We sell building and science kits under our own brand and have them made under contract. For next year's range we want a motorised eight-legged walking spider that a child builds, watches walk and takes apart again.

1. Volume is 200,000 kits a year.
2. The maker is a plastics moulder with a small assembly line. Apart from those of the drive unit, the moulded pieces must come from no more than three moulds, with no sliding cores.
3. A child of eight builds it without tools, glue or soldering, from no more than 85 pieces besides the cell.
4. The legs must bend and fold like a spider's. At mid-swing the feet clear a pencil, 8 mm high.
5. The child can choose between two lengths of step.
6. It walks at 25 mm/s or more on a smooth floor. It carries only itself.
7. It runs on one AA cell (IEC R6, up to 14.5 mm across and 50.5 mm long) and walks for at least three hours on it. The child changes the cell without taking any piece off.
8. At either step length, and anywhere in its stride, it fits a display bay 190 mm long, 120 mm wide and 100 mm high.
9. It weighs no more than 155 g with the cell.
10. The child can see the mechanism working.
11. A child can pick it up with one hand while it runs, with the fingers clear of the legs.
12. Use is indoors and dry. EN 71-1 and EN IEC 62115 apply. Holding a leg still must not break anything or make it hot.

**Design reasoning**

**Eight legs from one turning shaft**

The weight is small: 155 g is 1.5 N, shared by about four feet. The hard load is a child holding a foot while the motor pushes, so I size the links for a stalled motor.

The foot has to lift, swing and come down from a steady rotation. A leg on a crank with one guide can do that, but it paddles and doesn't fold. A Jansen leg folds, but needs six links besides the crank. A Klann leg needs four: the leg, a rod and two rockers. With sleeves, pegs and body my kit has 73 pieces to put together. Two more links on each of eight legs make 89, over the limit of 85.

I set the crank at 5.5 mm, the rod at 39 mm with its elbow at 18.5 mm, the rockers at 19 and 30 mm, and hip to knee at 27 mm. The foot then travels about 25 mm. A second knee hole, 21 mm from the hip, gives 36 mm.

Two legs share each crank gear, one on either face with their pins opposite, so one carries while the other swings. Two crank gears of 30 teeth flank a 15-tooth pinion between two plates, and that makes a module of four legs. A module sits on each side of the body, 33 mm from its middle, and one hexagonal steel shaft drives both.

**Getting 11,000 r/min down inside a narrow body**

One 130-size 1.5 V motor drives everything. A motor for each side would add 17 g and a second current draw on the same cell.

At module 0.5, a spur stage of 15 to 38 teeth gives 2.5:1, so spur gears alone would need five stages. A single-start worm on a 20-tooth wheel does most of it in one. With 15:34 and 20:38 behind it, the ratio is 20 × 2.27 × 1.9 = 86:1 to the shaft, and 172:1 to the cranks.

At an assumed 40% efficiency, the motor's 1.2 mN m at stall becomes 1.2 × 86 × 0.4 = 41 mN m at the shaft. I estimate that walking asks 14 mN m at worst, still to be tested. Half the ratio would leave 20 mN m, too little reserve for a fading cell.

If one leg takes the whole stall, its crank sees 82 mN m, and the pin 82 / 5.5 = 15 N. The rod's narrow section beside the elbow then carries about 15 MPa. In mid-stride the foot moves about 11.5 mm per radian of crank, so it pushes with 82 / 11.5 = 7 N. At the end of the 12 mm sleeve, that puts 7 × 12 / 3.2 mm³ = 26 MPa on the toe's 3.2 mm root, the weakest section. ABS yields at about 40 MPa, so both hold. Near the ends of the stride the crank has more leverage on the foot, so a leg held there has to be tested.

The motor lies lengthwise, because its 38 mm would stick out of a 30 mm deck. It also stands on edge. Laid flat, its housing would reach 11.45 mm from the centre line, and the inner pegs' tabs end at 11.5 mm. On edge it reaches 8.95 mm.

The worm is acetal, its wheel PA6, the middle gear acetal and the output gear PA6, so every mesh in the gearbox pairs unlike plastics. The stepped gears turn on 2 mm steel pins. The housing is two ABS halves with two dowels and two screws, closed at the factory.

**Joints that a child can close**

Each leg has six pivots. Loose pegs at all of them would add 32 pieces and bring the kit to 105. Four of the six are therefore bayonets: a pin with two lugs passes a notched hole and then turns. The links never swing far enough in walking to line lugs and notches up again. The crank pivot turns full circle, so a bayonet would release there, and it gets a peg. The lower pivot also gets one, since it closes the leg last and a peg needs no turn.

The pegs have split, barbed ends. Each prong bends by 0.35 mm on the way in, at an estimated strain of under 2%. ABS takes that repeatedly, where clear polystyrene would be brittle. Clear ABS also shows the works, so body, plates, side gears and links are all made of it.

All these pieces are injection moulded. One mould makes belly, deck, handle and side gears. A second makes plates and pegs. A third makes the links and is shot twice per kit, which at 25 s a shot is about 2,800 hours a year. With no slides allowed, every barb and lug that would lock in the tool gets a small window, through which a blade of the mould reaches its underside. Each module has two identical plates, spigots at one end and sockets at the other, so four plates need one shape.

Four arms on the deck carry the modules, and each plate snaps on an arm of its own. The pinions slide on the shaft with 0.08 mm of play and are shut in by the plates, so a module pulls off whole. Silicone tube on the toes gives grip.

**Cell, handle and leads**

The cell lies lengthwise on top, under two snap tongues. The minus spring takes up the differences in length: pressed by 3.85 mm at 1.16 N/mm, it gives 4.5 N. Each spring is soldered to a bronze clip on the tray's end wall.

A hoop over the middle is the handle. Its underside is 17 mm above the tray's end walls, so a 14.5 mm cell lifts out and slides away beneath it. Above its feet the hoop stays within 14.1 mm of the centre line, and the inner legs start at 18.7 mm.

Three 1 mm leads join cell, switch and motor. They are soldered at the factory and cross no moving joint. The builder lays them in a gutter of the belly and two slits of the deck.

**Building it**

At the factory, motor and gears go into the housing base, the lid is screwed on, and the shaft is pressed through and staked. The child hooks up the legs, closes each module and pegs four legs to it. The gearbox snaps into the belly, the switch goes in and the deck snaps on. Contacts, modules, handle and cell follow. To change the step, the child pulls the leg's two pegs, turns the knee free and uses the other hole. For the inner legs the module comes off first.

**Check against the brief**

- Volume: to be tested. It rests on the 25 s shot, which keeps the busiest mould running for 2,800 hours a year.
- Moulds: met, three without slides.
- Pieces: met, 73 of at most 85. Building by an eight-year-old without tools: to be tested.
- Folding legs and foot lift: met by geometry with the cranks in step, about 12 mm on the short step and 11 mm on the long one, against 8 mm.
- Two steps: met, 25 and 36 mm.
- Speed: walking slows the cranks to about 50 r/min. Each foot is on the ground for about 24 mm of its 25 mm, so two steps a turn give 40 mm/s before slip. To be tested.
- Running time: 2 Ah / 0.36 A = 5.5 hours. To be tested.
- Cell change with nothing taken off: met.
- Size: met. The worst case is the long step, about 168 × 109 × 87 mm in a bay of 190 × 120 × 100 mm.
- Mass: met, 133 g with the cell, against 155 g.
- Visible works: met.
- Lifting while it runs: to be tested. A finger hooked under the top of the hoop stays between its sides, but only 4.6 mm separate those sides from the inner legs. If fingers reach the legs, the hoop must be raised; the bay leaves 13 mm for that.
- EN 71-1, EN IEC 62115 and a held leg: to be tested. A stall draws 1.2 A, or 1.8 W, and there is no fuse. If the heating test fails, a resettable one must go into a lead. The switch is rated at 0.5 A, so a long stall overloads it on paper. That stays open: its maker must confirm 1.2 A at 1.5 V, or a switch rated for it must take its place. The rating is for 50 V, and 1.2 A through about 0.03 ohm of contact makes only 1.2² × 0.03 = 0.04 W.

There are other trade-offs. The wheel's teeth are straight, so the worm touches them only near mid-width. The builder times the cranks by eye. Both pinions have to sit alike on the shaft, as drawn, because one flat round puts the two sides 30° of crank apart, which makes the walk uneven. Timing marks for both aren't in the model yet and must be added before release. The pivots and the side gears run ABS on ABS, and their wear is untested; a running test must show whether they need grease or another plastic.

design.py (build123d, millimetres) builds the pieces and their assembly, and ends with product, the parts list, where each made piece names the folder of its shop programs. Its other words: bodies: what moves as one, the first standing still; joins: how the copies of a body hold; joints: a tree, each at 0 in the pose drawn; stops: copies that meet at the end of a range; loops: pins that close a linkage; couples: gears, screws, belts and cables; cables: drawn only; order: each copy with the way it comes from, and how far; show: about six seconds of the product at work; yearly: how many are made in a year; spec: the ratings, loads, sizes and flows of such a product; drives: what moves each axis; balances: it walks, flies, swims or balances. Part 1 of 2:

FILE: design.py
"""Eight-legged walking spider kit: one motor, a worm gearbox and eight Klann legs."""
import cmath
import functools
import math

from build123d import *


# Robot sizes count from the middle of the cross shaft; the hood is at +x. A pair is (x, z).
# ---- Fits
PLAY = 0.2  # running play of moulded pivots
SLIP = 0.1  # play of seats that do not run
GRIP = 0.03  # interference of the plates' spigots, the gear pins and the output gear's hexagon
HEX_PLAY = 0.08  # the centre pinions slide onto the cross shaft
LEAD_IN = 0.3
DRAFT = 0.7
LINK_DRAFT, BORE_DRAFT = 1.5, 0.55
SHUT_OFF = 3  # taper of the faces where steel shuts on steel

# ---- Klann linkage of a front leg; a rear leg is its mirror image
CRANK_X = 18
CRANK_R = 5.5
UPPER_PIVOT = (16, 15.5)
LOWER_PIVOT = (34, -10.5)
ROD_ELBOW = 18.5
ROD_KNEE = 39
LOWER_ROCKER = 19
UPPER_ROCKER = 30
HIP_KNEE = 27
SPARE_KNEE = (21, 1.2)  # second stride setting: 36 mm in place of 25
KNEE = (HIP_KNEE, 0)  # the hole in use
CRANKS = {(-1, 1): 24, (-1, -1): -18, (1, 1): 24, (1, -1): -18}  # (side, end): outer pin, degrees above the outward level

# ---- Layers, counted outward from the middle of a side module
MODULE_Y = 33
PLATE_IN = 3
PLATE_WEB = 4.6
PLATE_OUT = 5.5
SEAT_1 = 5.8  # rods and upper rockers run on this face
SEAT_2 = 9.5  # legs and lower rockers run on this face
SOCKET_OUT = 10.3
LINK_T = 2.4
LEG_T = 3
PEG_EYE_T = 3.6

# ---- Bayonet pivots and pegs
PIVOT_HOLE = 3.5
LUG_R, LUG_W, LUG_T = 2.6, 1.4, 1.4
EYE_D, SHOULDER_D = 8, 7.6
UPPER_LUG_ANGLE = 110
KNEE_NOTCH_ANGLE = 135
PEG_D, PEG_SPIGOT_L, PEG_CATCH = 4, 2.3, 7.5
PEG_COLLAR_D, PEG_COLLAR_T = 8, 1.8
PEG_TAB_W, PEG_TAB_T, PEG_TAB_L, PEG_TAB_R = 7.4, 2, 6.2, 3
TAB_DENT_W, TAB_DENT_L, TAB_DENT_DEPTH = 4.4, 4.6, 0.3

# ---- Split snap pin of the pegs and cross arms: on with 3 N at 1.3% strain; a pull of 9 to 20 N frees it to change the stride
SNAP_D, SNAP_SLIT = 3.1, 1
PEG_SLIT_L, ARM_SLIT_L = 7.2, 5.6  # from the slit's round root to the catch
BARB, BARB_L, BARB_IN, BARB_OUT = 0.35, 1.6, 25, 60  # catch, length, angles of the two ramps

# ---- Links
ROD_W = 6.6
UPPER_ROCKER_W, UPPER_ROCKER_ARC = 10, 98
LOWER_ROCKER_W = 6.2
PEG_EYE_D, PEG_BOSS_D = 8.8, 7.4
HIP_R, HIP_ARC = 4.5, (97, -86)
LEG_WEB_T, LEG_RIB_W, LEG_BOSS_D = 1.8, 2.2, 7.6
LEG_BACK = [(12, 5.3), (26, 4.2), (40, 0.1), (50, -4.6)]
LEG_FRONT = [(12, -3.9), (26, -4.3), (40, -7.2), (50, -10.6)]
LEG_SPINE = [(12, 0.8), (HIP_KNEE, 0), (40, -3.5), (50, -7.6)]
ANKLE, ANKLE_W, TOE_ANGLE = (58.5, -12.2), 3.8, -37
TOE_D, TOE_L = 3.2, 9.5
SLEEVE_D, SLEEVE_BORE, SLEEVE_L = 5, 2.5, 12

# ---- Side plate
PLATE_FOOT, PLATE_FLANK_AT, PLATE_FLANK_R, PLATE_DIP, PLATE_DIP_R = -15.3, (14.5, -24), 55, 18, 40
PLATE_CORNER_R, PLATE_RIM, PLATE_PAD_R = 4.8, 1.5, 4.2
DRUM_HOLE, HUB_HOLE = 17, 5.5
HUB_RING_R, HUB_RIB_W, RIB_BLEND = 5, 4, 1.5
ARM_X, ARM_Z = 7.8, 13.5
BOSS_D, ARM_POST_D, PIVOT_POST_D = 6.4, 7.2, 8
PRY_GAP = 1  # between the lower posts, where a nail parts the plates
POST_WALL, POST_SPIGOT_L, ARM_SEAT = 1, 1.8, 7.3
NOTCH, NOTCH_D, NOTCH_W, NOTCH_RING_R = (8.3, -13), 3, 2.2, 4

# ---- Gears: 20 x 34/15 x 38/20 = 86:1 to the cross shaft, 172:1 to the cranks
SIDE_MODULE, PINION_Z, CRANK_Z = 0.8, 15, 30
CRANK_W, CRANK_WEB, DRUM_WALL, CRANK_RIM_R, CRANK_BOSS_D, CRANK_BOSS_X = 5.6, 1.8, 1.5, 9.7, 6, 5
BOX_MODULE = 0.5
WHEEL_Z, WHEEL_PINION_Z, MIDDLE_Z, MIDDLE_PINION_Z, OUTPUT_Z = 20, 15, 34, 20, 38
BACKLASH = 0.18  # in modules, for each mesh
WORM_PITCH_D, WORM_L, WORM_BORE, WORM_GAP = 5, 8, 1.95, 2.5
MIDDLE_ANGLE = -5
GEAR_PIN_D, GEAR_PIN_L = 2, 16  # ISO 2338
GEAR_HUB_D, GEAR_END = 4.4, 6.5
WHEEL_W, MIDDLE_Y, MIDDLE_PINION_Y, OUTPUT_Y = 3.4, (3.8, GEAR_END), -1.2, (-0.8, 2.6)
OUTPUT_HUB_D, OUTPUT_RIM_D, OUTPUT_RECESS = 6.8, 15, 0.8
SHAFT_AF, SHAFT_L = 2.5, 80
HEX_GRIP = 3.5  # half the length of a gear's hexagon
EAR_R, EAR_T, EAR_L = 2.1, 0.6, 1  # ears staked up from the shaft

# ---- 130-size motor, on edge
MOTOR_X, MOTOR_Z = 32.5, -3
MOTOR_D, MOTOR_FLATS, MOTOR_L, MOTOR_CAP_L = 20.1, 15.1, 25, 5
MOTOR_BOSS, MOTOR_REAR_BOSS = (6.15, 1.7), (10, 2.3)
MOTOR_SHAFT_D, MOTOR_SHAFT_OUT, MOTOR_OVERALL = 2, 10, 38
MOTOR_BLOCK_W, MOTOR_BLOCK_H, MOTOR_TAG_X, MOTOR_TAG_H = 8.5, 1.4, 3, 2
MOTOR_BOSS_FLAT, MOTOR_NOTCH_W, MOTOR_NOTCH_R = 3.55, 2, 7.8
MOTOR_SKIN, MAGNET_BORE, BRUSH_ROOM_D = 0.6, 13.4, 11
ARMATURE_D, ARMATURE_L, ARMATURE_Z, COMMUTATOR_D = 12.6, 11, -4, 4

# ---- Gearbox housing
BOX_WALL, BOX_IN = 1.3, 7.65
BOX_REAR, BOX_BOTTOM, BOX_TOP, BOX_CORNER_R = -17.2, -13, 11.7, 2.5
BAY_END, NOSE_H = 48, 15
BOX_SCREWS = [(-13.7, 0), (26, -9.4)]  # the front boss clears the worm by 1 mm
SCREW_D, SCREW_L, SCREW_HEAD_D, SCREW_HEAD_H = 2.2, 13, 4.2, 1.8  # ISO 7049
SCREW_SEAT, SCREW_PILOT, SCREW_WELL, SCREW_BOSS, SCREW_WELL_BOSS = 6.3, 1.7, 4.6, 5, 6.8
DOWELS = [(-11, -10.6), (18.8, 9.3)]
DOWEL_D, DOWEL_L, DOWEL_BOSS = 1.8, 2.5, 3.8
GROOVE_Z, GROOVE_W, GROOVE_DEPTH, GROOVE_NIPS_X = 9.7, 1.4, 1.5, (-12, 8, 28)  # for the lead from switch to motor
CLIP_X, CLIP_Z, CLIP_W, CLIP_H, CLIP_L = 15, 6, 4, 1.2, 3  # barbs that snap into the belly's walls
CLIP_PAD_H, CLIP_PAD_L = 0.4, 2  # pads above them, which take up the side play

# ---- Deck, tray, hood and handle
DECK_REAR, DECK_NOSE, DECK_W, DECK_CORNER_R = -47.3, 54, 30, 6
DECK_T, SKIRT_H, SKIRT_T = 1.5, 3, 1.2
HOOD_H, HOOD_LEDGE = 5.5, 0.6
TRAY_REAR, TRAY_FRONT, TRAY_W, TRAY_WALL = -35, 26, 14.8, 1.4
TRAY_SIDE_Z, TRAY_END_Z, TRAY_SWEEP = 23.5, 27, 3
CELL_X, CELL_Z, CELL_D, CELL_L, CELL_NUB = -28.6, 21, 14.3, 50.3, (5.1, 1.2)  # IEC R6 (AA)
SADDLES_X, SADDLE_H = (-22, 14), 2.8
TONGUE_W, TONGUE_T, TONGUE_SLIT = 10, 1.3, 1.4
LIP_Y, LIP_Z, LIP_RAMP = 6, 25.2, 1.6
GUSSET_T, GUSSET_Z = 1.5, 21
HANDLE_D, HANDLE_Y, HANDLE_TOP, HANDLE_TOP_Y, HANDLE_KNEE_Z, HANDLE_BEND = 3.5, 12.3, 47.5, 9.5, 31, 4
HANDLE_FOOT_D, HANDLE_FOOT_H, HANDLE_FOOT_R = 5.2, 3, 0.7
TENON_W, TENON_T, TENON_L, TENON_WALL = 4, 3.1, 8, 1.1
TENON_SLIT, TENON_NECK, TENON_BARB = 1.1, 2.2, 0.5  # the solid neck takes a knock on the hoop; the prongs go in at 1.5% strain
HOOKS = [(22, 12.2), (22, -12.2), (-29, 12.2), (-29, -12.2)]  # (x, y) of the faces that carry the barbs
HOOK_W, HOOK_T, HOOK_Z, HOOK_CATCH, HOOK_NOSE = 2.2, 1.3, 4.5, 0.6, 2
LEAD_D = 1
LEAD_SLITS = [(-37.6, 10.2), (33, 12)]  # (x, y) where the slits that grip the two cell leads end

# ---- Cell contacts. With the minus spring pushed solid, 52 mm are free for a cell of 50.5 at most
MINUS_SPRING = dict(wire=0.5, outer=5.6, active_coils=4, free_length=10)
PLUS_SPRING = dict(wire=0.5, outer=4, active_coils=3, free_length=5)  # its end coil lies on the flat of the cell's nub
TERMINAL_T, TERMINAL_W, TERMINAL_BEND = 0.25, 7, 0.5
TERMINAL_GAP, TERMINAL_TOP, TERMINAL_KNEE = 1.25, 5, 2  # inside of the clip, and heights over the cell's axis
TERMINAL_NIP = 5  # degrees that the outer leg is bent past square: it grips the wall and keeps the window on its nub
TAG_W, TAG_L, TAG_ANGLE, TAG_EYE = 3.6, 2, 45, 1.6
LATCH_Z, LATCH_W, LATCH_H, LATCH_OUT = 15.6, 2, 1.5, 0.5  # nub on the tray's end wall

# ---- Belly and SS12F15 slide switch
BELLY_WALL, BELLY_STEP, SHAFT_SLOT = 1.3, 0.5, 6
REST_H, RESTS_X = 0.3, (-12, 27)  # two ribs under the gearbox
GUTTER_W = 1.6  # for the lead from switch to motor
POCKET_X, POCKET_L, POCKET_W, POCKET_BOTTOM, POCKET_TAPER = -40.8, 8.8, 12.2, -1, 4
SWITCH_X, SWITCH_BODY, SWITCH_PLATE = -41.8, (5.6, 10.6, 5), (5.8, 19.5, 0.5)
SWITCH_HOLES, SWITCH_HOLE, SWITCH_PITCH, SWITCH_PIN_L = 15, 2.2, 3, 3
KNOB, KNOB_H, SWITCH_TRAVEL = 3, 5.5, 3
KNOB_ROOM, PAD_L, PAD_W, PAD_H = 0.6, 24, 6.2, 0.8
SWITCH_RIB_Y = 5

# ---- Sizes that follow
DECK_TOP = ARM_Z
DECK_UNDER = DECK_TOP - DECK_T
FLANGE_TOP = DECK_TOP - SKIRT_H
HOOD_X = TRAY_FRONT + TRAY_WALL
LAYER_1, LAYER_2 = SEAT_1 + PLAY, SEAT_2 + PLAY
SHOULDER_H = SEAT_2 - LAYER_1
LUG_Z = SHOULDER_H + LEG_T + 2 * PLAY
PLATE_LUG_Z = SEAT_1 + LINK_T + 2 * PLAY
PEG_JOURNAL_L = PEG_EYE_T + 2 * PLAY
PEG_HOLE, SPIGOT_HOLE, SNAP_HOLE = PEG_D + PLAY, PEG_D + SLIP, SNAP_D + SLIP
GEAR_HUB_END = WHEEL_W / 2
PEG_SHOULDER = (PEG_D - SNAP_D) / 2
BOX_OUT = BOX_IN + BOX_WALL
BULKHEAD_X = MOTOR_X - BOX_WALL
BELLY_FRONT = BULKHEAD_X - PLAY
BAY_HALF = (MOTOR_D + PLAY) / 2
WORM_LEAD = math.pi * BOX_MODULE
WORM_X = MOTOR_X - WORM_GAP
MIDDLE_AT = cmath.rect(BOX_MODULE * (MIDDLE_PINION_Z + OUTPUT_Z) / 2, math.radians(MIDDLE_ANGLE))
WHEEL_HEIGHT = MOTOR_Z + (WORM_PITCH_D + BOX_MODULE * WHEEL_Z) / 2
WHEEL_AT = complex(MIDDLE_AT.real + math.sqrt((BOX_MODULE * (WHEEL_PINION_Z + MIDDLE_Z) / 2) ** 2 - (WHEEL_HEIGHT - MIDDLE_AT.imag) ** 2), WHEEL_HEIGHT)
SHAFT_TIP = [(SHAFT_AF / 2 + LEAD_IN, SHAFT_L / 2 - 2 * PLAY), (SHAFT_AF / 2 - SLIP, SHAFT_L / 2)]  # (radius, z) of the chamfer
GEAR_PINS = [(at.real, at.imag) for at in (WHEEL_AT, MIDDLE_AT)]
MINUS_FITTED = CELL_X - TRAY_REAR - TERMINAL_T
PLUS_FITTED = TRAY_FRONT - TERMINAL_T - CELL_X - CELL_L
TERMINAL_FOOT, TERMINAL_HEAD = DECK_TOP - CELL_Z, TERMINAL_TOP - 3 * TERMINAL_BEND
WINDOW_W, WINDOW_H, WINDOW_Z = LATCH_W + 2 * PLAY, LATCH_H + 2 * SLIP, LATCH_Z + LATCH_H / 2 - CELL_Z
TAG_ROOT = complex(-TERMINAL_GAP - TERMINAL_T / 2, TERMINAL_KNEE)
TAG_WAY = cmath.rect(1, math.radians(-90 - TAG_ANGLE))
GROOVE_Y = BOX_OUT - GROOVE_DEPTH / 2
GUTTER = complex(BOX_REAR, GROOVE_Y), complex(POCKET_X + POCKET_L / 2 - BELLY_WALL, -SWITCH_PITCH / 2)
UP = (Align.CENTER, Align.CENTER, Align.MIN)
DOWN = (Align.CENTER, Align.CENTER, Align.MAX)


def slope(degrees):
    return math.tan(math.radians(degrees))


def heading(vector):
    return math.degrees(cmath.phase(vector))


def polar(radius, degrees):
    point = cmath.rect(radius, math.radians(degrees))
    return point.real, point.imag


# ---------------------------------------------------------------- Shared features
def turned(*points):
    """A solid of revolution about Z through (radius, z) points."""
    with BuildPart() as solid:
        with BuildSketch(Plane.XZ):
            with BuildLine():
                Polyline(*points, close=True)
            make_face()
        revolve(axis=Axis.Z)
    return solid.part


def boss(d, root, tip):
    """A drafted round boss along Z, d across at its root."""
    return turned((0, root), (d / 2, root), (d / 2 - abs(tip - root) * slope(DRAFT), tip), (0, tip))


def pin(d, root, tip):
    """A straight pin along Z with a lead-in at its tip."""
    lead = math.copysign(LEAD_IN, tip - root)
    return turned((0, root), (d / 2, root), (d / 2, tip - lead), (d / 2 - LEAD_IN, tip), (0, tip))


def socket(d, mouth, floor):
    """A straight hole along Z with a lead-in at its mouth."""
    lead = math.copysign(LEAD_IN, floor - mouth)
    return turned((0, mouth), (d / 2 + LEAD_IN, mouth), (d / 2, mouth + lead), (d / 2, floor), (0, floor))


def wedge(root, tip):
    """A block between two level rectangles, each (x0, x1, y0, y1, z)."""
    with BuildPart() as solid:
        for x0, x1, y0, y1, z in (root, tip):
            with BuildSketch(Plane.XY.offset(z)):
                with Locations(((x0 + x1) / 2, (y0 + y1) / 2)):
                    Rectangle(abs(x1 - x0), abs(y1 - y0))
        loft(ruled=True)
    return solid.part


def block(x0, x1, y0, y1, root, tip, taper=DRAFT):
    """A block that narrows from z = root to z = tip; a negative taper widens it."""
    t = abs(tip - root) * slope(taper)
    return wedge((x0, x1, y0, y1, root), (x0 + t, x1 - t, y0 + t, y1 - t, tip))


def barb_heights(catch):
    """Where the barbs of a snap pin have their crest, and where the pin ends."""
    return catch + SLIP + (BARB + SLIP / 2) / slope(BARB_OUT), catch + SLIP + BARB_L


def snap_pin(catch):
    """A pin from z = 0 to the edge that it catches at z = catch, with barbs toward +X and -X."""
    r, shift = SNAP_D / 2, BARB + SLIP / 2
    crest, end = barb_heights(catch)
    with BuildPart() as snap:
        Cylinder(r, crest, align=UP)
        with Locations((shift, 0), (-shift, 0)):
            add(turned((0, catch), (r - shift - SLIP * slope(BARB_OUT), catch), (r, crest), (r, crest + PLAY), (r - (end - crest - PLAY) * slope(BARB_IN), end), (0, end)))
    return snap.part


def slit(width, root, straight, end):
    """A slit along Y with a round root. It widens beyond z = straight, so that the tips beside it don't meet."""
    half = width / 2
    with BuildPart() as solid:
        with BuildSketch(Plane.XZ):
            with BuildLine():
                Polyline((half, root + half), (half, straight), (half + SLIP, end), (-half - SLIP, end), (-half, straight), (-half, root + half))
                ThreePointArc((-half, root + half), (0, root), (half, root + half))
            make_face()
        extrude(amount=PEG_D / 2 + PLAY, both=True)
    return solid.part


def bore(d, narrow, wide):
    """A drafted hole along Z, d across at z = narrow."""
    return turned((0, narrow), (d / 2, narrow), (d / 2 + abs(wide - narrow) * slope(BORE_DRAFT), wide), (0, wide))


def peg_hole(mouth, throat, end):
    """The seat of a peg's spigot and shoulder, the waist that its barbs catch behind, and room for them out to z = end.
    The mould's two pins meet at z = throat."""
    step, waist, catch = (mouth + math.copysign(depth, end - mouth) for depth in (PEG_SPIGOT_L - SLIP / 2, PEG_SPIGOT_L + PEG_SHOULDER, PEG_CATCH))
    seat = turned((0, step), (SPIGOT_HOLE / 2, step), (SNAP_D / 2, waist), (0, waist))
    return [bore(SPIGOT_HOLE, step, mouth), seat, bore(SNAP_HOLE, throat, step), bore(SNAP_HOLE, throat, catch), bore(SPIGOT_HOLE, catch, end)]


def bayonet(root, lugs):
    """A pivot pin with two lugs along X, whose undersides lie at z = lugs."""
    with BuildPart() as solid:
        add(boss(PIVOT_HOLE - PLAY + 0.04, root, lugs + LUG_T))
        with BuildSketch(Plane.XY.offset(lugs)):
            Circle(LUG_R)
            Rectangle(2 * LUG_R, LUG_W, mode=Mode.INTERSECT)
        extrude(amount=LUG_T)
    return solid.part


def lug_windows(back, lugs):
    """The two windows through which the mould reaches the undersides of the lugs"""
    flat, side, grow = PIVOT_HOLE / 2 - 0.25, LUG_W / 2 + 0.05, (lugs - back) * slope(SHUT_OFF)
    root = flat - (lugs - back) * slope(DRAFT)
    return [wedge((s * root, s * (LUG_R + 0.05 + grow), -side - grow, side + grow, back), (s * flat, s * (LUG_R + 0.05), -side, side, lugs)) for s in (1, -1)]


def keyhole():
    """A pivot hole with two notches along X that pass the lugs."""
    with BuildSketch() as hole:
        Circle(LUG_R + PLAY)
        Rectangle(3 * LUG_R, LUG_W + 1.5 * PLAY, mode=Mode.INTERSECT)
        Circle(PIVOT_HOLE / 2)
    return hole.sketch


def teeth(module, count, inset=0):
    """A 20 degree involute wheel with a tooth on +X; inset thins it all round."""
    pitch = module * count / 2
    base, root, tip = pitch * math.cos(math.radians(20)), pitch - 1.25 * module - inset, pitch + module - inset
    involute = lambda r: math.tan(math.acos(base / r)) - math.acos(base / r)
    half = lambda r: math.degrees((math.pi - BACKLASH) / 2 / count - inset / base + involute(pitch) - involute(max(r, base)))
    flank = (max(base, root), pitch, tip)
    foot = half(root) + math.degrees(0.1 * module / root)
    with BuildSketch() as wheel:
        with BuildLine():
            for k in range(count):
                at = 360 * k / count
                for side in (-1, 1):
                    ThreePointArc(*(polar(r, at + side * half(r)) for r in flank))
                    if base > root:
                        Line(polar(root, at + side * foot), polar(base, at + side * half(base)))
                Line(polar(tip, at - half(tip)), polar(tip, at + half(tip)))
                gap = foot if base > root else half(root)
                Line(polar(root, at + gap), polar(root, at + 360 / count - gap))
        make_face()
    return wheel.sketch


def drafted_teeth(module, count, width):
    """Teeth for ABS: centred on z = 0, drafted from the lower face up."""
    with BuildPart() as wheel:
        loft([Pos(0, 0, -width / 2) * teeth(module, count), Pos(0, 0, width / 2) * teeth(module, count, width * slope(DRAFT))], ruled=True)
    return wheel.part


def hex_bore(flats, end):
    """The hexagon for the cross shaft, with a drafted lead-in out to z = end on both sides."""
    corner = flats / math.sqrt(3)
    with BuildPart() as solid:
        with BuildSketch():
            RegularPolygon(corner, 6)
        extrude(amount=HEX_GRIP, both=True)
        mouth = corner + PLAY
        for s in (1, -1):
            add(turned((0, s * end), (mouth + (end - HEX_GRIP) * slope(DRAFT), s * end), (mouth, s * HEX_GRIP), (0, s * (HEX_GRIP - mouth))))
    return solid.part


# ---------------------------------------------------------------- Legs
@functools.cache
def make_leg():
    """Hip at the origin, knee on +X, the same on both faces."""
    along = cmath.rect(1, math.radians(TOE_ANGLE))
    ankle = lambda side: (ANKLE[0] - side * along.imag, ANKLE[1] + side * along.real)
    spine = lambda side: [(0, side), *((x, y + side) for x, y in LEG_SPINE), ankle(side)]
    hip_back, hip_front = (polar(HIP_R, angle) for angle in HIP_ARC)
    with BuildPart() as leg:
        with BuildSketch():
            with BuildLine():
                ThreePointArc(hip_back, (-HIP_R, 0), hip_front)
                Spline(hip_back, *LEG_BACK, ankle(ANKLE_W / 2))
                Spline(hip_front, *LEG_FRONT, ankle(-ANKLE_W / 2))
                Line(ankle(ANKLE_W / 2), ankle(-ANKLE_W / 2))
            make_face()
        extrude(amount=LEG_WEB_T / 2, both=True)
        with BuildSketch():
            with BuildLine():
                back, front = spine(LEG_RIB_W / 2), spine(-LEG_RIB_W / 2)
                Spline(*back)
                Spline(*front)
                Line(back[0], front[0])
                Line(back[-1], front[-1])
            make_face()
            with Locations((0, 0), SPARE_KNEE, (HIP_KNEE, 0)):
                Circle(LEG_BOSS_D / 2)
        extrude(amount=LEG_T / 2, both=True)
        with Locations(Plane(origin=(*ANKLE, 0), z_dir=(along.real, along.imag, 0), x_dir=(0, 0, 1))):
            add(pin(TOE_D, -0.5, TOE_L))
        with BuildSketch():
            add(keyhole())
            with Locations(SPARE_KNEE, (HIP_KNEE, 0)):
                add(keyhole(), rotation=KNEE_NOTCH_ANGLE)
        extrude(amount=LEG_T, both=True, mode=Mode.SUBTRACT)
    return leg.part


@functools.cache
def make_foot_sleeve():
    with BuildPart() as sleeve:
        with BuildSketch():
            Circle(SLEEVE_D / 2)
            Circle(SLEEVE_BORE / 2, mode=Mode.SUBTRACT)
        extrude(amount=SLEEVE_L)
    return sleeve.part


@functools.cache
def make_rod():
    """Crank eye at the origin; elbow and knee pins on +X."""
    with BuildPart() as rod:
        with BuildSketch():
            Rectangle(ROD_KNEE, ROD_W, align=(Align.MIN, Align.CENTER))
            Circle(PEG_EYE_D / 2)
            with Locations((ROD_ELBOW, 0), (ROD_KNEE, 0)):
                Circle(EYE_D / 2)
        extrude(amount=LINK_T, taper=LINK_DRAFT)
        add(boss(PEG_BOSS_D, LINK_T, PEG_EYE_T))
        add(boss(PEG_HOLE + 0.05, PEG_EYE_T, 0), mode=Mode.SUBTRACT)
        with Locations((ROD_ELBOW, 0), (ROD_KNEE, 0)):
            add(boss(SHOULDER_D, LINK_T, SHOULDER_H))
            add(bayonet(SHOULDER_H, LUG_Z))
            add(lug_windows(0, LUG_Z), mode=Mode.SUBTRACT)
    return rod.part


@functools.cache
def make_upper_rocker():
    """Keyhole at the origin, hip pin on +X."""
    eye = EYE_D / 2
    with BuildPart() as rocker:
        with BuildSketch():
            with BuildLine():
                x, y = polar(eye, UPPER_ROCKER_ARC)
                ThreePointArc((x, y), (-eye, 0), (x, -y))
                ThreePointArc((UPPER_ROCKER - x, y), (UPPER_ROCKER + eye, 0), (UPPER_ROCKER - x, -y))
                for side in (1, -1):
                    ThreePointArc((x, side * y), (UPPER_ROCKER / 2, side * UPPER_ROCKER_W / 2), (UPPER_ROCKER - x, side * y))
            make_face()
            add(keyhole(), mode=Mode.SUBTRACT)
        extrude(amount=LINK_T)
        with Locations((UPPER_ROCKER, 0)):
            add(boss(SHOULDER_D, LINK_T, SHOULDER_H))
            add(bayonet(SHOULDER_H, LUG_Z))
            add(lug_windows(0, LUG_Z), mode=Mode.SUBTRACT)
    return rocker.part


@functools.cache
def make_lower_rocker():
    """Peg eye at the origin, elbow keyhole on +X."""
    with BuildPart() as rocker:
        with BuildSketch() as outline:
            Rectangle(LOWER_ROCKER, LOWER_ROCKER_W, align=(Align.MIN, Align.CENTER))
            Circle(PEG_EYE_D / 2)
            with Locations((LOWER_ROCKER, 0)):
                Circle(EYE_D / 2)
            fillet([v for v in outline.vertices() if abs(abs(v.Y) - LOWER_ROCKER_W / 2) < 0.01], EYE_D)
        extrude(amount=LINK_T)
        add(boss(PEG_BOSS_D, LINK_T, PEG_EYE_T))
        with Locations((LOWER_ROCKER, 0)):
            Cylinder(SHOULDER_D / 2, LEG_T, align=UP)
        with BuildSketch():
            Circle(PEG_HOLE / 2)
            with Locations((LOWER_ROCKER, 0)):
                add(keyhole())
        extrude(amount=PEG_EYE_T, mode=Mode.SUBTRACT)
    return rocker.part


@functools.cache
def make_peg():
    """The mouth of its hole lies on z = 0; the link turns on the journal above."""
    with BuildPart() as peg:
        add(turned((0, PEG_JOURNAL_L), (PEG_D / 2, PEG_JOURNAL_L), (PEG_D / 2, -PEG_SPIGOT_L), (SNAP_D / 2, -PEG_SPIGOT_L - PEG_SHOULDER), (0, -PEG_SPIGOT_L - PEG_SHOULDER)))
        Box(PEG_D - PLAY, 2 * PEG_D, 2 * PEG_CATCH, mode=Mode.INTERSECT)  # flats keep the seam off the journal
        add(snap_pin(PEG_CATCH), rotation=(180, 0, 0))
        add(slit(SNAP_SLIT, PEG_CATCH - PEG_SLIT_L, *barb_heights(PEG_CATCH)), rotation=(180, 0, 0), mode=Mode.SUBTRACT)
        with Locations((0, 0, PEG_JOURNAL_L)):
            Cylinder(PEG_COLLAR_D / 2, PEG_COLLAR_T, align=UP)
        fillet(peg.edges().sort_by(Axis.Z)[-1], 0.15)
        top = PEG_JOURNAL_L + PEG_COLLAR_T
        add(block(-PEG_TAB_W / 2, PEG_TAB_W / 2, -PEG_TAB_T / 2, PEG_TAB_T / 2, top, top + PEG_TAB_L, 1))
        fillet(peg.edges().group_by(Axis.Z)[-1].filter_by(Axis.Y), PEG_TAB_R)
        for face in (1, -1):
            with BuildSketch(Plane.XZ.offset(face * (PEG_TAB_T / 2 - TAB_DENT_DEPTH))):
                with Locations((0, top + PLAY)):
                    Triangle(a=TAB_DENT_W, b=TAB_DENT_L, c=TAB_DENT_L, align=(Align.CENTER, Align.MIN))
            extrude(amount=face * TAB_DENT_DEPTH, mode=Mode.SUBTRACT)
    return peg.part


# ---------------------------------------------------------------- Side modules
def both_ends(point):
    return [(side * point[0], point[1]) for side in (1, -1)]


def plate_outline(inset):
    """A straight foot, two arched flanks and a hollow top."""
    with BuildSketch() as outline:
        with Locations((0, PLATE_FOOT + inset)):
            Rectangle(2 * PLATE_FLANK_R, PLATE_FLANK_R, align=(Align.CENTER, Align.MIN))
        for centre in both_ends(PLATE_FLANK_AT):
            with Locations(centre):
                Circle(PLATE_FLANK_R - inset, mode=Mode.INTERSECT)
        with Locations((0, PLATE_DIP + PLATE_DIP_R)):
            Circle(PLATE_DIP_R + inset, mode=Mode.SUBTRACT)
        fillet(outline.vertices(), PLATE_CORNER_R - inset)
    return outline.sketch


def plate_lug_places():
    return [Location((x, z, 0), math.copysign(UPPER_LUG_ANGLE, x)) for x, z in both_ends(UPPER_PIVOT)]


@functools.cache
def make_side_plate():
    """Z points out of the module. Spigots at +X and sockets at -X let two plates face each other."""
    arms, pivots, cranks = both_ends((ARM_X, ARM_Z)), both_ends(LOWER_PIVOT), both_ends((CRANK_X, 0))
    with BuildPart() as plate:
        loft([Pos(0, 0, z) * plate_outline((z - PLATE_IN) * slope(LINK_DRAFT)) for z in (PLATE_IN, PLATE_OUT)], ruled=True)
        # Sunk field inside the rim, the bearing rings, the rib that ties them and the notch rims
        with BuildSketch(Plane.XY.offset(PLATE_WEB)) as field:
            add(plate_outline(PLATE_RIM))
            for places, r in ((cranks, DRUM_HOLE / 2 + PLATE_RIM), ([(0, 0)], HUB_RING_R), (both_ends(NOTCH), NOTCH_RING_R)):
                with Locations(*places):
                    Circle(r, mode=Mode.SUBTRACT)
            Rectangle(2 * CRANK_X, HUB_RIB_W, mode=Mode.SUBTRACT)
            fillet([v for v in field.vertices() if abs(abs(v.Y) - HUB_RIB_W / 2) < 0.01 and abs(v.X) < CRANK_X], RIB_BLEND)
            with Locations(*pivots, *both_ends(UPPER_PIVOT)):
                Circle(PLATE_PAD_R, mode=Mode.SUBTRACT)
        extrude(amount=PLATE_OUT, mode=Mode.SUBTRACT)
        with BuildSketch(Plane.XY.offset(PLATE_IN)):
            with Locations(*cranks):
                Circle(DRUM_HOLE / 2)
            Circle(HUB_HOLE / 2)
            with Locations(*both_ends(NOTCH)):
                Circle(NOTCH_D / 2)
                Rectangle(NOTCH_W, NOTCH_D, align=(Align.CENTER, Align.MAX))
        extrude(amount=PLATE_OUT, mode=Mode.SUBTRACT)
        # Sockets for the cross arms, bosses for the lower pegs, posts between the plates
        with Locations(*arms):
            add(boss(BOSS_D, PLATE_WEB, SOCKET_OUT))
        with Locations(*pivots):
            add(boss(BOSS_D, PLATE_WEB, SEAT_2))
        # The upper posts stop on each other, the lower spigots on the floors of their sockets; a thumb closes each with 15 to 30 N
        for places, post, gap, room in ((arms, ARM_POST_D, 0, PLAY), (pivots, PIVOT_POST_D, PRY_GAP, 0)):
            with Locations(places[0]):
                add(boss(post, PLATE_IN, gap))
                add(pin(post - 2 * POST_WALL + GRIP, gap, -POST_SPIGOT_L))
            with Locations(places[1]):
                add(boss(post, PLATE_IN, 0))
                add(socket(post - 2 * POST_WALL, 0, POST_SPIGOT_L + room), mode=Mode.SUBTRACT)
        # One cross arm snaps into the waist at +X; the other passes through to the mate's
        with Locations(arms[0]):
            add(bore(SPIGOT_HOLE, ARM_SEAT, SOCKET_OUT), mode=Mode.SUBTRACT)
            add([bore(SNAP_HOLE, PLATE_IN, end) for end in (ARM_SEAT, -POST_SPIGOT_L)], mode=Mode.SUBTRACT)
        with Locations(arms[1]):
            add([bore(SPIGOT_HOLE, PLATE_IN, end) for end in (SOCKET_OUT, 0)], mode=Mode.SUBTRACT)
        with Locations(*pivots):
            add(peg_hole(SEAT_2, PLATE_IN, -POST_SPIGOT_L), mode=Mode.SUBTRACT)
        # Pins for the upper rockers
        with Locations(*plate_lug_places()):
            add(boss(SHOULDER_D, PLATE_WEB, SEAT_1))
            add(bayonet(SEAT_1, PLATE_LUG_Z))
            add(lug_windows(PLATE_IN, PLATE_LUG_Z), mode=Mode.SUBTRACT)
    return plate.part


def crank_recess(face):
    return boss(2 * CRANK_RIM_R, face * CRANK_W / 2, face * CRANK_WEB / 2)


@functools.cache
def make_crank_gear():
    """A drum on each face runs in a plate. The peg sockets lie at +X on top and at -X below."""
    drum, web = (DRUM_HOLE - PLAY) / 2, CRANK_WEB / 2
    lean = (SEAT_1 - web) * slope(1)
    with BuildPart() as gear:
        add(drafted_teeth(SIDE_MODULE, CRANK_Z, CRANK_W))
        for s in (1, -1):
            add(crank_recess(s), mode=Mode.SUBTRACT)
            add(turned((drum - DRUM_WALL, s * web), (drum, s * web), (drum - lean, s * (SEAT_1 - LEAD_IN)), (drum - lean - LEAD_IN, s * SEAT_1), (drum - DRUM_WALL + lean, s * SEAT_1)))
        for s in (1, -1):
            with Locations((s * CRANK_BOSS_X, 0)):
                add(boss(CRANK_BOSS_D, 0, s * SEAT_1))
                add(boss(CRANK_BOSS_D, 0, s * (SEAT_1 - PEG_CATCH)))
            with Locations((s * CRANK_R, 0)):
                add(peg_hole(s * SEAT_1, -web, -s * SEAT_1), mode=Mode.SUBTRACT)
    return gear.part


@functools.cache
def make_centre_pinion():
    """Keyed by the hexagon, shut in by the plates."""
    with BuildPart() as pinion:
        add(drafted_teeth(SIDE_MODULE, PINION_Z, CRANK_W))
        for s in (1, -1):
            add(pin(HUB_HOLE - PLAY, s * CRANK_W / 2, s * SEAT_1))
        add(hex_bore(SHAFT_AF + HEX_PLAY, SEAT_1), mode=Mode.SUBTRACT)
    return pinion.part


def shaft_blank():
    with BuildPart() as blank:
        with BuildSketch():
            RegularPolygon(SHAFT_AF / 2, 6, major_radius=False)
        extrude(amount=SHAFT_L / 2, both=True)
        add(turned((0, -SHAFT_L / 2), *((r, -z) for r, z in SHAFT_TIP[::-1]), *SHAFT_TIP, (0, SHAFT_L / 2)), mode=Mode.INTERSECT)
    return blank.part


@functools.cache
def make_cross_shaft():
    """Ears on both sides of the output gear keep it from walking out."""
    with BuildPart() as shaft:
        add(shaft_blank())
        with Locations(*((0, 0, s * (BOX_OUT + EAR_L / 2)) for s in (1, -1))):
            Box(EAR_T, 2 * EAR_R, EAR_L)
    return shaft.part


# ---------------------------------------------------------------- Gearbox; a gear's Z points to the lid
@functools.cache
def make_worm():
    """Single start, right hand"""
    pitch = WORM_PITCH_D / 2
    tip, root = pitch + BOX_MODULE, pitch - 1.25 * BOX_MODULE
    half = lambda r: (WORM_LEAD + 2 * BACKLASH * BOX_MODULE) / 4 + (r - pitch) * slope(20)
    with BuildPart() as groove:
        with BuildLine() as turn:
            Helix(WORM_LEAD, WORM_LEAD, pitch)
        with BuildSketch(Plane.XZ):
            Polygon((root, -half(root)), (tip + 0.1, -half(tip + 0.1)), (tip + 0.1, half(tip + 0.1)), (root, half(root)), align=None)
        sweep(path=turn.line, is_frenet=True)
    with BuildPart() as worm:
        Cylinder(tip, WORM_L, align=UP, rotation=(0, 0, 90))
        for k in range(-1, math.ceil(WORM_L / WORM_LEAD) + 1):
            with Locations((0, 0, k * WORM_LEAD)):
                add(groove.part, mode=Mode.SUBTRACT)
        add(socket(WORM_BORE, 0, WORM_L), mode=Mode.SUBTRACT)
    return worm.part


@functools.cache
def make_worm_wheel():
    """Wheel and pinion in one; the pinion's tips stay inside the wheel's root circle, clear of the worm"""
    with BuildPart() as gear:
        extrude(teeth(BOX_MODULE, WHEEL_Z), amount=WHEEL_W / 2, both=True)
        extrude(Pos(0, 0, WHEEL_W / 2) * teeth(BOX_MODULE, WHEEL_PINION_Z), amount=GEAR_END - WHEEL_W / 2, dir=(0, 0, 1))
        add(socket(GEAR_PIN_D + PLAY, GEAR_END, -GEAR_HUB_END), mode=Mode.SUBTRACT)
    return gear.part


@functools.cache
def make_middle_gear():
    """Wheel and pinion in one"""
    with BuildPart() as gear:
        extrude(Pos(0, 0, MIDDLE_Y[0]) * teeth(BOX_MODULE, MIDDLE_Z), amount=MIDDLE_Y[1] - MIDDLE_Y[0], dir=(0, 0, 1))
        extrude(Pos(0, 0, MIDDLE_PINION_Y) * teeth(BOX_MODULE, MIDDLE_PINION_Z), amount=MIDDLE_Y[0] - MIDDLE_PINION_Y, dir=(0, 0, 1))
        add(boss(GEAR_HUB_D, MIDDLE_PINION_Y, -GEAR_HUB_END))
        add(socket(GEAR_PIN_D + PLAY, GEAR_END, -GEAR_HUB_END), mode=Mode.SUBTRACT)
    return gear.part


def output_recess(face):
    return boss(OUTPUT_RIM_D, OUTPUT_Y[face], OUTPUT_Y[face] + (1 - 2 * face) * OUTPUT_RECESS)


@functools.cache
def make_output_gear():
    """Its journals carry the cross shaft in the housing"""
    with BuildPart() as gear:
        extrude(Pos(0, 0, OUTPUT_Y[0]) * teeth(BOX_MODULE, OUTPUT_Z), amount=OUTPUT_Y[1] - OUTPUT_Y[0], dir=(0, 0, 1))
        for k, s in enumerate((-1, 1)):
            add(output_recess(k), mode=Mode.SUBTRACT)
            add(boss(OUTPUT_HUB_D, OUTPUT_Y[k] - s * OUTPUT_RECESS, s * (BOX_IN - PLAY)))
            add(pin(HUB_HOLE - PLAY, s * (BOX_IN - PLAY), s * BOX_OUT))
        add(hex_bore(SHAFT_AF - GRIP, BOX_OUT), mode=Mode.SUBTRACT)
    return gear.part


def box_side(side):
    """The plane of the housing's joint, with Z pointing into the half on that side of y."""
    return Plane(origin=(0, 0, 0), x_dir=(1, 0, 0), z_dir=(0, side, 0))


def box_skin(side):
    """The outside of one housing half."""
    bay, nose = BAY_HALF + BOX_WALL, MOTOR_X + MOTOR_L + 0.1 + BOX_WALL
    lower = [(BULKHEAD_X, -bay), (BAY_END, -bay), (BAY_END, -NOSE_H / 2), (nose, -NOSE_H / 2)]
    with BuildPart() as skin:
        with BuildSketch(box_side(side)) as outline:
            with Locations(((BOX_REAR + MOTOR_X) / 2, -side * (BOX_BOTTOM + BOX_TOP) / 2)):
                Rectangle(MOTOR_X - BOX_REAR, BOX_TOP - BOX_BOTTOM)
            fillet(outline.vertices().group_by(Axis.X)[0], BOX_CORNER_R)
        extrude(amount=BOX_OUT, dir=(0, side, 0), taper=DRAFT)
        with BuildSketch(box_side(side)):
            with Locations((0, -side * MOTOR_Z)):
                Polygon(*lower, *((x, -z) for x, z in reversed(lower)), align=None)
        extrude(amount=BOX_OUT, dir=(0, side, 0), taper=SHUT_OFF)
    return skin.part


def box_core(side):
    """What the mould's core fills: the skin up to the middle of the side wall."""
    return [box_skin(side) & box_side(side) * Box(4 * MOTOR_X + MOTOR_L, 2 * MOTOR_X, BOX_IN + BOX_OUT)]


def box_places(side, points):
    """Places on the joint for (x, z) points."""
    return [box_side(side).location * Pos(x, -side * z) for x, z in points]


def box_block(side, x0, x1, z0, z1, root, tip):
    """A drafted block in one half, from root to tip off the joint."""
    return box_side(side) * block(x0, x1, *sorted((-side * z0, -side * z1)), root, tip)


def box_half(side):
    """Gear room, motor bay, bearing holes, bosses and barb of one half."""
    with BuildPart() as half:
        add(box_skin(side))
        add(box_block(side, BOX_REAR + BOX_WALL, BULKHEAD_X, BOX_BOTTOM + BOX_WALL, BOX_TOP - BOX_WALL, 0, BOX_IN), mode=Mode.SUBTRACT)
        add(box_block(side, MOTOR_X - 0.1, MOTOR_X + MOTOR_L + 0.1, MOTOR_Z - BAY_HALF, MOTOR_Z + BAY_HALF, 0, BOX_IN), mode=Mode.SUBTRACT)
        for d, x in ((MOTOR_BOSS[0] + 0.05, MOTOR_X), (MOTOR_REAR_BOSS[0] + 0.1, MOTOR_X + MOTOR_L)):
            with Locations((x, 0, MOTOR_Z)):
                Cylinder(d / 2, 4, rotation=(0, 90, 0), mode=Mode.SUBTRACT)
        with Locations(*box_places(side, [(0, 0)])):
            add(socket(HUB_HOLE, BOX_IN, BOX_OUT), mode=Mode.SUBTRACT)
        for points, d in ((BOX_SCREWS, SCREW_BOSS), (DOWELS, DOWEL_BOSS)):
            with Locations(*box_places(side, points)):
                add(boss(d, BOX_IN, 0))
        with BuildSketch(Plane.YZ.offset(CLIP_X)):
            with BuildLine():
                wall, pad, crest = (side * (BOX_OUT + height) for height in (0, CLIP_PAD_H, CLIP_H))
                Polyline((wall, CLIP_Z + CLIP_PAD_L), (pad, CLIP_Z + CLIP_PAD_L), (pad, CLIP_Z), (crest, CLIP_Z), (crest, CLIP_Z - LEAD_IN), (wall, CLIP_Z - CLIP_L), close=True)
            make_face()
        extrude(amount=CLIP_W / 2, both=True)
    return half.part


def lead_groove():
    """Takes the lead from switch to motor along the base's side, where nothing of the deck can meet it"""
    return box_block(1, BOX_REAR - 1, MOTOR_X + 1, GROOVE_Z - GROOVE_W / 2, GROOVE_Z + GROOVE_W / 2, BOX_OUT, BOX_OUT - GROOVE_DEPTH)


@functools.cache
def make_gearbox_base():
    """The +y half: deep seats for the gear pins, pilot holes, the lead's groove and a window for the motor's terminals."""
    floor = GROOVE_Z - GROOVE_W / 2
    with BuildPart() as base:
        add(box_half(1))
        add(box_block(1, BOX_REAR + BOX_WALL - PLAY, BULKHEAD_X + PLAY, floor - BOX_WALL, BOX_TOP - BOX_WALL + PLAY, BOX_IN, BOX_IN - GROOVE_DEPTH))
        add(lead_groove(), mode=Mode.SUBTRACT)
        with Locations(*((x, BOX_OUT, floor) for x in GROOVE_NIPS_X)):
            Box(BOX_WALL, GROOVE_DEPTH, GROOVE_W - LEAD_D, align=(Align.CENTER, Align.MAX, Align.MIN))
        with Locations(*box_places(1, GEAR_PINS)):
            add(boss(GEAR_HUB_D, BOX_IN, GEAR_HUB_END + PLAY))
            add(socket(GEAR_PIN_D - GRIP, GEAR_HUB_END + PLAY, GEAR_PIN_L / 2), mode=Mode.SUBTRACT)
        with Locations(*box_places(1, BOX_SCREWS)):
            add([bore(SCREW_PILOT - SLIP / 2, BOX_IN, 0), socket(SCREW_PILOT, 0, LEAD_IN + SLIP)], mode=Mode.SUBTRACT)
        with Locations(*box_places(1, DOWELS)):
            add(socket(DOWEL_D + SLIP, 0, DOWEL_L + LEAD_IN), mode=Mode.SUBTRACT)
        with Locations((MOTOR_X + MOTOR_L - MOTOR_CAP_L / 2 - 0.3, BOX_OUT, MOTOR_Z)):
            Box(MOTOR_CAP_L + 0.8, 2 * BOX_WALL, MOTOR_BLOCK_W + 0.5, mode=Mode.SUBTRACT)
    return base.part


@functools.cache
def make_gearbox_lid():
    """The -y half, with wells for the screw heads. Its two dowels enter the base before pins and journal enter it."""
    with BuildPart() as lid:
        add(box_half(-1))
        with Locations(*box_places(-1, GEAR_PINS)):
            add(boss(GEAR_HUB_D, BOX_IN, GEAR_END + PLAY))
            add(socket(GEAR_PIN_D + SLIP, GEAR_END + PLAY, GEAR_PIN_L / 2 + SLIP), mode=Mode.SUBTRACT)
        with Locations(*box_places(-1, DOWELS)):
            add(pin(DOWEL_D, 0, -DOWEL_L))
        with Locations(*box_places(-1, BOX_SCREWS)):
            add(boss(SCREW_WELL_BOSS, BOX_IN, SCREW_SEAT - BOX_WALL))
            add(boss(SCREW_WELL, BOX_OUT, SCREW_SEAT), mode=Mode.SUBTRACT)
            add(socket(SCREW_D + PLAY, SCREW_SEAT, 0), mode=Mode.SUBTRACT)
    return lid.part


# ---------------------------------------------------------------- Body
def deck_outline(inset):
    with BuildSketch() as outline:
        half = DECK_W / 2 - inset
        with BuildLine():
            Polyline((HOOD_X, half), (DECK_REAR + inset, half), (DECK_REAR + inset, -half), (HOOD_X, -half))
            EllipticalCenterArc((HOOD_X, 0), DECK_NOSE - HOOD_X - inset, half, start_angle=-90, arc_size=180)
        make_face()
        fillet(outline.vertices().group_by(Axis.X)[0], DECK_CORNER_R - inset)
    return outline.sketch


def hood_dome(inset):
    """The spheroid whose crown is the hood, from the tray's front wall forward."""
    half, length = DECK_W / 2 - HOOD_LEDGE, DECK_NOSE - HOOD_X - HOOD_LEDGE
    radius = (half ** 2 + HOOD_H ** 2) / (2 * HOOD_H)
    reach = length * radius / half - inset
    with BuildPart() as dome:
        with BuildSketch(Plane.XZ):
            with Locations((HOOD_X, DECK_TOP + HOOD_H - radius)):
                Ellipse(reach, radius - inset)
                Rectangle(3 * reach, 2 * radius, align=(Align.CENTER, Align.MIN), mode=Mode.SUBTRACT)
        revolve(axis=Axis((0, 0, DECK_TOP + HOOD_H - radius), (1, 0, 0)))
        rear = HOOD_X + 0.1 if inset else TRAY_FRONT + 0.3
        add(block(rear, DECK_NOSE + 5, -DECK_W, DECK_W, DECK_UNDER - 1 if inset else DECK_TOP, TRAY_END_Z), mode=Mode.INTERSECT)
    return dome.part


def hood_room():
    with BuildPart() as room:
        extrude(Pos(0, 0, FLANGE_TOP) * deck_outline(SKIRT_T + 0.5), amount=3 * HOOD_H, dir=(0, 0, 1))
        add(hood_dome(DECK_T), mode=Mode.INTERSECT)
    return room.part


def tray_ends():
    """The inner faces of the tray's end walls; X points into the tray."""
    return [Location((TRAY_REAR, 0, 0)), Location((TRAY_FRONT, 0, 0), 180)]


def handle_holes():
    """Sockets for the handle's tenons, narrowest at the edges that their barbs catch."""
    x, y = (TENON_W + SLIP) / 2, (TENON_T + SLIP) / 2
    return [block(-x, x, at - y, at + y, DECK_TOP - TENON_L, DECK_TOP, -DRAFT) for at in (HANDLE_Y, -HANDLE_Y)]


def deck_windows():
    """Windows through which the mould reaches under the two terminal latches and the two cell lips."""
    half, reach, grow = LATCH_W / 2 + 0.05, 2 * LATCH_OUT, (LATCH_Z - DECK_UNDER) * slope(SHUT_OFF)
    windows = [end * wedge((-PLAY, reach + grow, -half - grow, half + grow, DECK_UNDER), (-SLIP, reach, -half, half, LATCH_Z)) for end in tray_ends()]
    half, grow, inner = TONGUE_W / 2 + 0.05, (LIP_Z - DECK_UNDER) * slope(SHUT_OFF), TRAY_W / 2
    for s in (1, -1):
        windows.append(wedge((-half - grow, half + grow, s * (LIP_Y - PLAY - grow), s * (inner + grow), DECK_UNDER), (-half, half, s * (LIP_Y - PLAY), s * inner, LIP_Z)))
    return windows


def hook_places():
    """Each hook's barb points along its +X, toward the nearer end of the body."""
    return [Location((x, y, 0), 0 if x > 0 else 180) for x, y in HOOKS]


def hook():
    """An arm that hangs from the deck, with a square barb at z = HOOK_Z."""
    reach, tip, lean = HOOK_CATCH + PLAY, HOOK_Z - HOOK_NOSE, (DECK_UNDER - HOOK_Z) * slope(SHUT_OFF)
    with BuildPart() as arm:
        with BuildSketch(Plane.XZ):
            with BuildLine():
                Polyline((-HOOK_T - lean, DECK_UNDER), (0, DECK_UNDER), (0, HOOK_Z), (reach, HOOK_Z), (reach, HOOK_Z - LEAD_IN), (-SLIP, tip), (PLAY - HOOK_T, tip), close=True)
            make_face()
        extrude(amount=HOOK_W, both=True)
        add(block(-2 * HOOK_T, 2 * HOOK_T, -HOOK_W / 2, HOOK_W / 2, DECK_UNDER, tip), mode=Mode.INTERSECT)
    return arm.part


def hook_window():
    """The window through which the mould reaches the top of a hook's barb."""
    rise, reach, half = DECK_TOP - HOOK_Z, HOOK_CATCH + 2 * PLAY, HOOK_W / 2
    grow = rise * slope(SHUT_OFF)
    return wedge((0, reach, -half, half, HOOK_Z), (-grow, reach + grow, -half - grow, half + grow, DECK_TOP))

@functools.cache
def make_deck():
    inner, outer, arm_end = TRAY_W / 2, TRAY_W / 2 + TRAY_WALL, MODULE_Y - SOCKET_OUT
    with BuildPart() as tray:
        add(block(TRAY_REAR - TRAY_WALL, HOOD_X, -outer, outer, DECK_TOP, TRAY_END_Z))
        with BuildPart() as gussets:
            for x in (ARM_X, -ARM_X):
                add(block(x - GUSSET_T / 2, x + GUSSET_T / 2, -arm_end + 0.3, arm_end - 0.3, DECK_TOP, GUSSET_Z))
            with BuildSketch(Plane.YZ):
                toe = DECK_TOP + PEG_D / 2 + 0.2
                Polygon((-arm_end, DECK_TOP), (arm_end, DECK_TOP), (arm_end, toe), (inner, GUSSET_Z), (-inner, GUSSET_Z), (-arm_end, toe), align=None)
            extrude(amount=2 * ARM_X, both=True, mode=Mode.INTERSECT)
        add(block(TRAY_REAR, TRAY_FRONT, -inner, inner, DECK_TOP, TRAY_END_Z, -DRAFT), mode=Mode.SUBTRACT)
        with BuildSketch(Plane.XZ):
            with Locations(((TRAY_REAR + TRAY_FRONT) / 2, TRAY_SIDE_Z)):
                RectangleRounded(TRAY_FRONT - TRAY_REAR - 3, 4 * TRAY_SWEEP, TRAY_SWEEP + 1, align=(Align.CENTER, Align.MIN))
        extrude(amount=DECK_W, both=True, mode=Mode.SUBTRACT)
        with Locations((0, 0, CELL_Z + TERMINAL_TOP - TERMINAL_BEND)):
            Box(2 * DECK_NOSE, TAG_W + PLAY, TRAY_SWEEP, align=UP, mode=Mode.SUBTRACT)  # notches for the terminals
        gap = TONGUE_W / 2 + TONGUE_SLIT
        add(block(-gap, gap, -outer - 1, outer + 1, DECK_TOP, TRAY_END_Z, -DRAFT), mode=Mode.SUBTRACT)
    with BuildPart() as tongues:
        with BuildSketch(Plane.YZ):
            with BuildLine():
                root, throat = (inner + (LIP_Z - z) * slope(SHUT_OFF) for z in (DECK_TOP, LIP_Z - LIP_RAMP))
                Polyline((root, DECK_TOP), (root + TONGUE_T, DECK_TOP), (inner + TONGUE_T - PLAY, TRAY_END_Z), (inner, TRAY_END_Z),
                         (LIP_Y, LIP_Z + LEAD_IN), (LIP_Y, LIP_Z), (throat, LIP_Z - LIP_RAMP), close=True)
            make_face()
            mirror(about=Plane.YZ)
        extrude(amount=TONGUE_W, both=True)
        add(block(-TONGUE_W / 2, TONGUE_W / 2, -DECK_W, DECK_W, DECK_TOP, TRAY_END_Z), mode=Mode.INTERSECT)
    with BuildPart() as deck:
        extrude(Pos(0, 0, FLANGE_TOP) * deck_outline(0), amount=SKIRT_H, dir=(0, 0, 1))
        extrude(Pos(0, 0, FLANGE_TOP) * deck_outline(SKIRT_T), amount=SKIRT_H - DECK_T, dir=(0, 0, 1), mode=Mode.SUBTRACT)
        add(hood_dome(0))
        add(hood_room(), mode=Mode.SUBTRACT)
        add(tray.part)
        add(deck_windows(), mode=Mode.SUBTRACT)
        add(tongues.part)
        # Saddles for the cell and latches for its terminals
        for x in SADDLES_X:
            with BuildSketch(Plane.YZ.offset(x)):
                with Locations((0, DECK_TOP)):
                    Rectangle(TRAY_W + 1, SADDLE_H, align=(Align.CENTER, Align.MIN))
                with Locations((0, CELL_Z)):
                    Circle(CELL_D / 2, mode=Mode.SUBTRACT)
            extrude(amount=SKIRT_T / 2, both=True)
        with BuildPart(mode=Mode.PRIVATE) as latch:
            with BuildSketch(Plane.XZ):
                with BuildLine():
                    Polyline((-SLIP, LATCH_Z), (LATCH_OUT, LATCH_Z), (LATCH_OUT, LATCH_Z + LEAD_IN), (-SLIP, LATCH_Z + LATCH_H), close=True)
                make_face()
            extrude(amount=LATCH_W / 2, both=True)
        with Locations(*tray_ends()):
            add(latch.part)
        # Cross arms
        root, catch = DECK_W / 2 - SKIRT_T / 2, ARM_SEAT + POST_SPIGOT_L
        for s in (1, -1):
            for x, seat in ((s * ARM_X, MODULE_Y - ARM_SEAT), (-s * ARM_X, MODULE_Y - POST_SPIGOT_L)):  # for the inner and the outer plate
                with Locations(Plane(origin=(x, 0, ARM_Z), x_dir=(1, 0, 0), z_dir=(0, s, 0))):
                    add(turned((0, root), (PEG_D / 2, root), (PEG_D / 2, seat), (0, seat)))
                    with Locations((0, 0, seat)):
                        add(snap_pin(catch))
                        add(slit(SNAP_SLIT, catch - ARM_SLIT_L, *barb_heights(catch)), mode=Mode.SUBTRACT)
        # Sockets under the handle
        half, inside = (TENON_W + SLIP) / 2 + TENON_WALL, HANDLE_Y - (TENON_T + SLIP) / 2 - TENON_WALL
        with PolarLocations(0, 2):
            add(block(-half, half, inside, DECK_W / 2, DECK_UNDER, DECK_TOP - TENON_L))
        add(handle_holes(), mode=Mode.SUBTRACT)
        # Switch pad and slot, and two ribs that hold the switch down
        with BuildSketch(Plane.XY.offset(DECK_TOP)):
            with Locations((SWITCH_X, 0)):
                SlotOverall(PAD_L, PAD_W, rotation=90)
        extrude(amount=PAD_H)
        with Locations((SWITCH_X, 0, DECK_TOP)):
            Box(KNOB + KNOB_ROOM, KNOB + SWITCH_TRAVEL + 2 * KNOB_ROOM, 2 * DECK_T, mode=Mode.SUBTRACT)
        with Locations(*((SWITCH_X, y, DECK_UNDER) for y in (SWITCH_RIB_Y, -SWITCH_RIB_Y))):
            Box(SWITCH_BODY[0], SKIRT_T, DECK_UNDER - FLANGE_TOP - SWITCH_PLATE[2] - PLAY, align=DOWN)
        with Locations(*hook_places()):
            add(hook())
            add(hook_window(), mode=Mode.SUBTRACT)  # four small windows in the deck
        # The cell leads are laid into these slits from the side, with their terminals on
        with Locations(*((x, y, FLANGE_TOP) for x, y in LEAD_SLITS)):
            Box(LEAD_D, DECK_W, SKIRT_H + HOOD_H, align=(Align.CENTER, Align.MIN, Align.MIN), mode=Mode.SUBTRACT)
    return deck.part


def belly_rooms(wall):
    """The gearbox channel, the switch pocket and the lead's gutter between them, grown by wall."""
    half, floor, rear = BOX_OUT + PLAY + wall, BOX_BOTTOM - REST_H - wall, BOX_REAR - REST_H - wall
    front = BELLY_FRONT if wall else MOTOR_X + 1
    rise, lean = ((FLANGE_TOP - floor) * slope(taper) for taper in (DRAFT, SHUT_OFF))
    with BuildPart() as rooms:
        add(wedge((rear, front - lean, -half, half, floor), (rear - rise, front, -half - rise, half + rise, FLANGE_TOP)))
        if wall:
            fillet(rooms.edges().group_by(Axis.Z)[0].sort_by(Axis.X)[:3], wall)
        length, width = POCKET_L / 2 + wall, POCKET_W / 2 + wall
        add(block(POCKET_X - length, POCKET_X + length, -width, width, FLANGE_TOP, POCKET_BOTTOM + BELLY_WALL - wall, POCKET_TAPER))
        way, width = GUTTER[1] - GUTTER[0], GUTTER_W / 2 + wall
        with Locations(Location((GUTTER[0].real, GUTTER[0].imag, 0), heading(way))):
            add(block(0, abs(way), -width, width, FLANGE_TOP, GROOVE_Z - GROOVE_W / 2 - wall))
    return rooms.part


def belly_skin():
    """The outside of the belly."""
    with BuildPart() as skin:
        with BuildSketch(Plane.XY.offset(FLANGE_TOP)):
            add(deck_outline(BELLY_STEP))
            with Locations((BELLY_FRONT, 0)):
                Rectangle(DECK_NOSE, 2 * DECK_W, align=(Align.MIN, Align.CENTER), mode=Mode.SUBTRACT)
        extrude(amount=BELLY_WALL, dir=(0, 0, -1))
        add(belly_rooms(BELLY_WALL))
        with Locations(*hook_places()):
            add(block(SLIP, SLIP + BELLY_WALL, -HOOK_W, HOOK_W, FLANGE_TOP, HOOK_Z + PLAY))  # fins for the deck's hooks
    return skin.part


def shaft_slot():
    half, mouth = SHAFT_SLOT / 2, SHAFT_SLOT / 2 + FLANGE_TOP * slope(SHUT_OFF)
    with BuildPart() as slot:
        with BuildSketch(Plane.XZ):
            with BuildLine():
                Polyline((-half, 0), (-mouth, FLANGE_TOP), (mouth, FLANGE_TOP), (half, 0))
                ThreePointArc((half, 0), (0, -half), (-half, 0))
            make_face()
        extrude(amount=DECK_W, both=True)
    return slot.part


def clip_slots():
    """Slots up the channel's walls; the gearbox's barbs catch under their ends"""
    bottom, half, inside = BOX_BOTTOM - REST_H - BELLY_WALL, CLIP_W / 2 + SLIP, BOX_OUT + PLAY + SLIP
    grow = (CLIP_Z - bottom) * slope(SHUT_OFF)
    return [wedge((CLIP_X - half - grow, CLIP_X + half + grow, s * (inside - grow), s * DECK_W / 2, bottom), (CLIP_X - half, CLIP_X + half, s * inside, s * DECK_W / 2, CLIP_Z)) for s in (1, -1)]


@functools.cache
def make_belly():
    """The gearbox's barbs draw it down on two ribs, and the deck's hooks then keep the walls from spreading."""
    with BuildPart() as belly:
        add(belly_skin())
        add([belly_rooms(0), shaft_slot(), *clip_slots()], mode=Mode.SUBTRACT)
        with Locations(*((x, 0, BOX_BOTTOM) for x in RESTS_X)):
            Box(2 * BELLY_WALL, BOX_OUT, REST_H, align=DOWN)
        with Locations(*hook_places()):
            with Locations((SLIP, 0, FLANGE_TOP)):
                Box(HOOK_T + HOOK_CATCH + 3 * PLAY, HOOK_W + PLAY, BELLY_WALL, align=(Align.MAX, Align.CENTER, Align.MAX), mode=Mode.SUBTRACT)
        with Locations(*((SWITCH_X, y) for y in (SWITCH_HOLES / 2, -SWITCH_HOLES / 2))):
            add(pin(SWITCH_HOLE - PLAY, FLANGE_TOP, DECK_UNDER - PLAY))
    return belly.part


@functools.cache
def make_handle():
    """Lies in its XY plane; Y is the robot's z."""
    foot, top = DECK_TOP + HANDLE_FOOT_H, HANDLE_TOP - HANDLE_D / 2
    side = [(HANDLE_Y, foot), (HANDLE_Y, HANDLE_KNEE_Z), (HANDLE_TOP_Y, top)]
    with BuildPart() as handle:
        with BuildLine() as path:
            FilletPolyline(*side, *((-x, y) for x, y in reversed(side)), radius=HANDLE_BEND)
        with BuildSketch(Plane(origin=(HANDLE_Y, foot, 0), x_dir=(0, 0, 1), z_dir=(0, 1, 0))):
            Circle(HANDLE_D / 2)
        sweep(path=path.line)
        with Locations(*(Plane(origin=(x, DECK_TOP, 0), x_dir=(1, 0, 0), z_dir=(0, -1, 0)) for x in (HANDLE_Y, -HANDLE_Y))):
            add(handle_foot())
    return handle.part
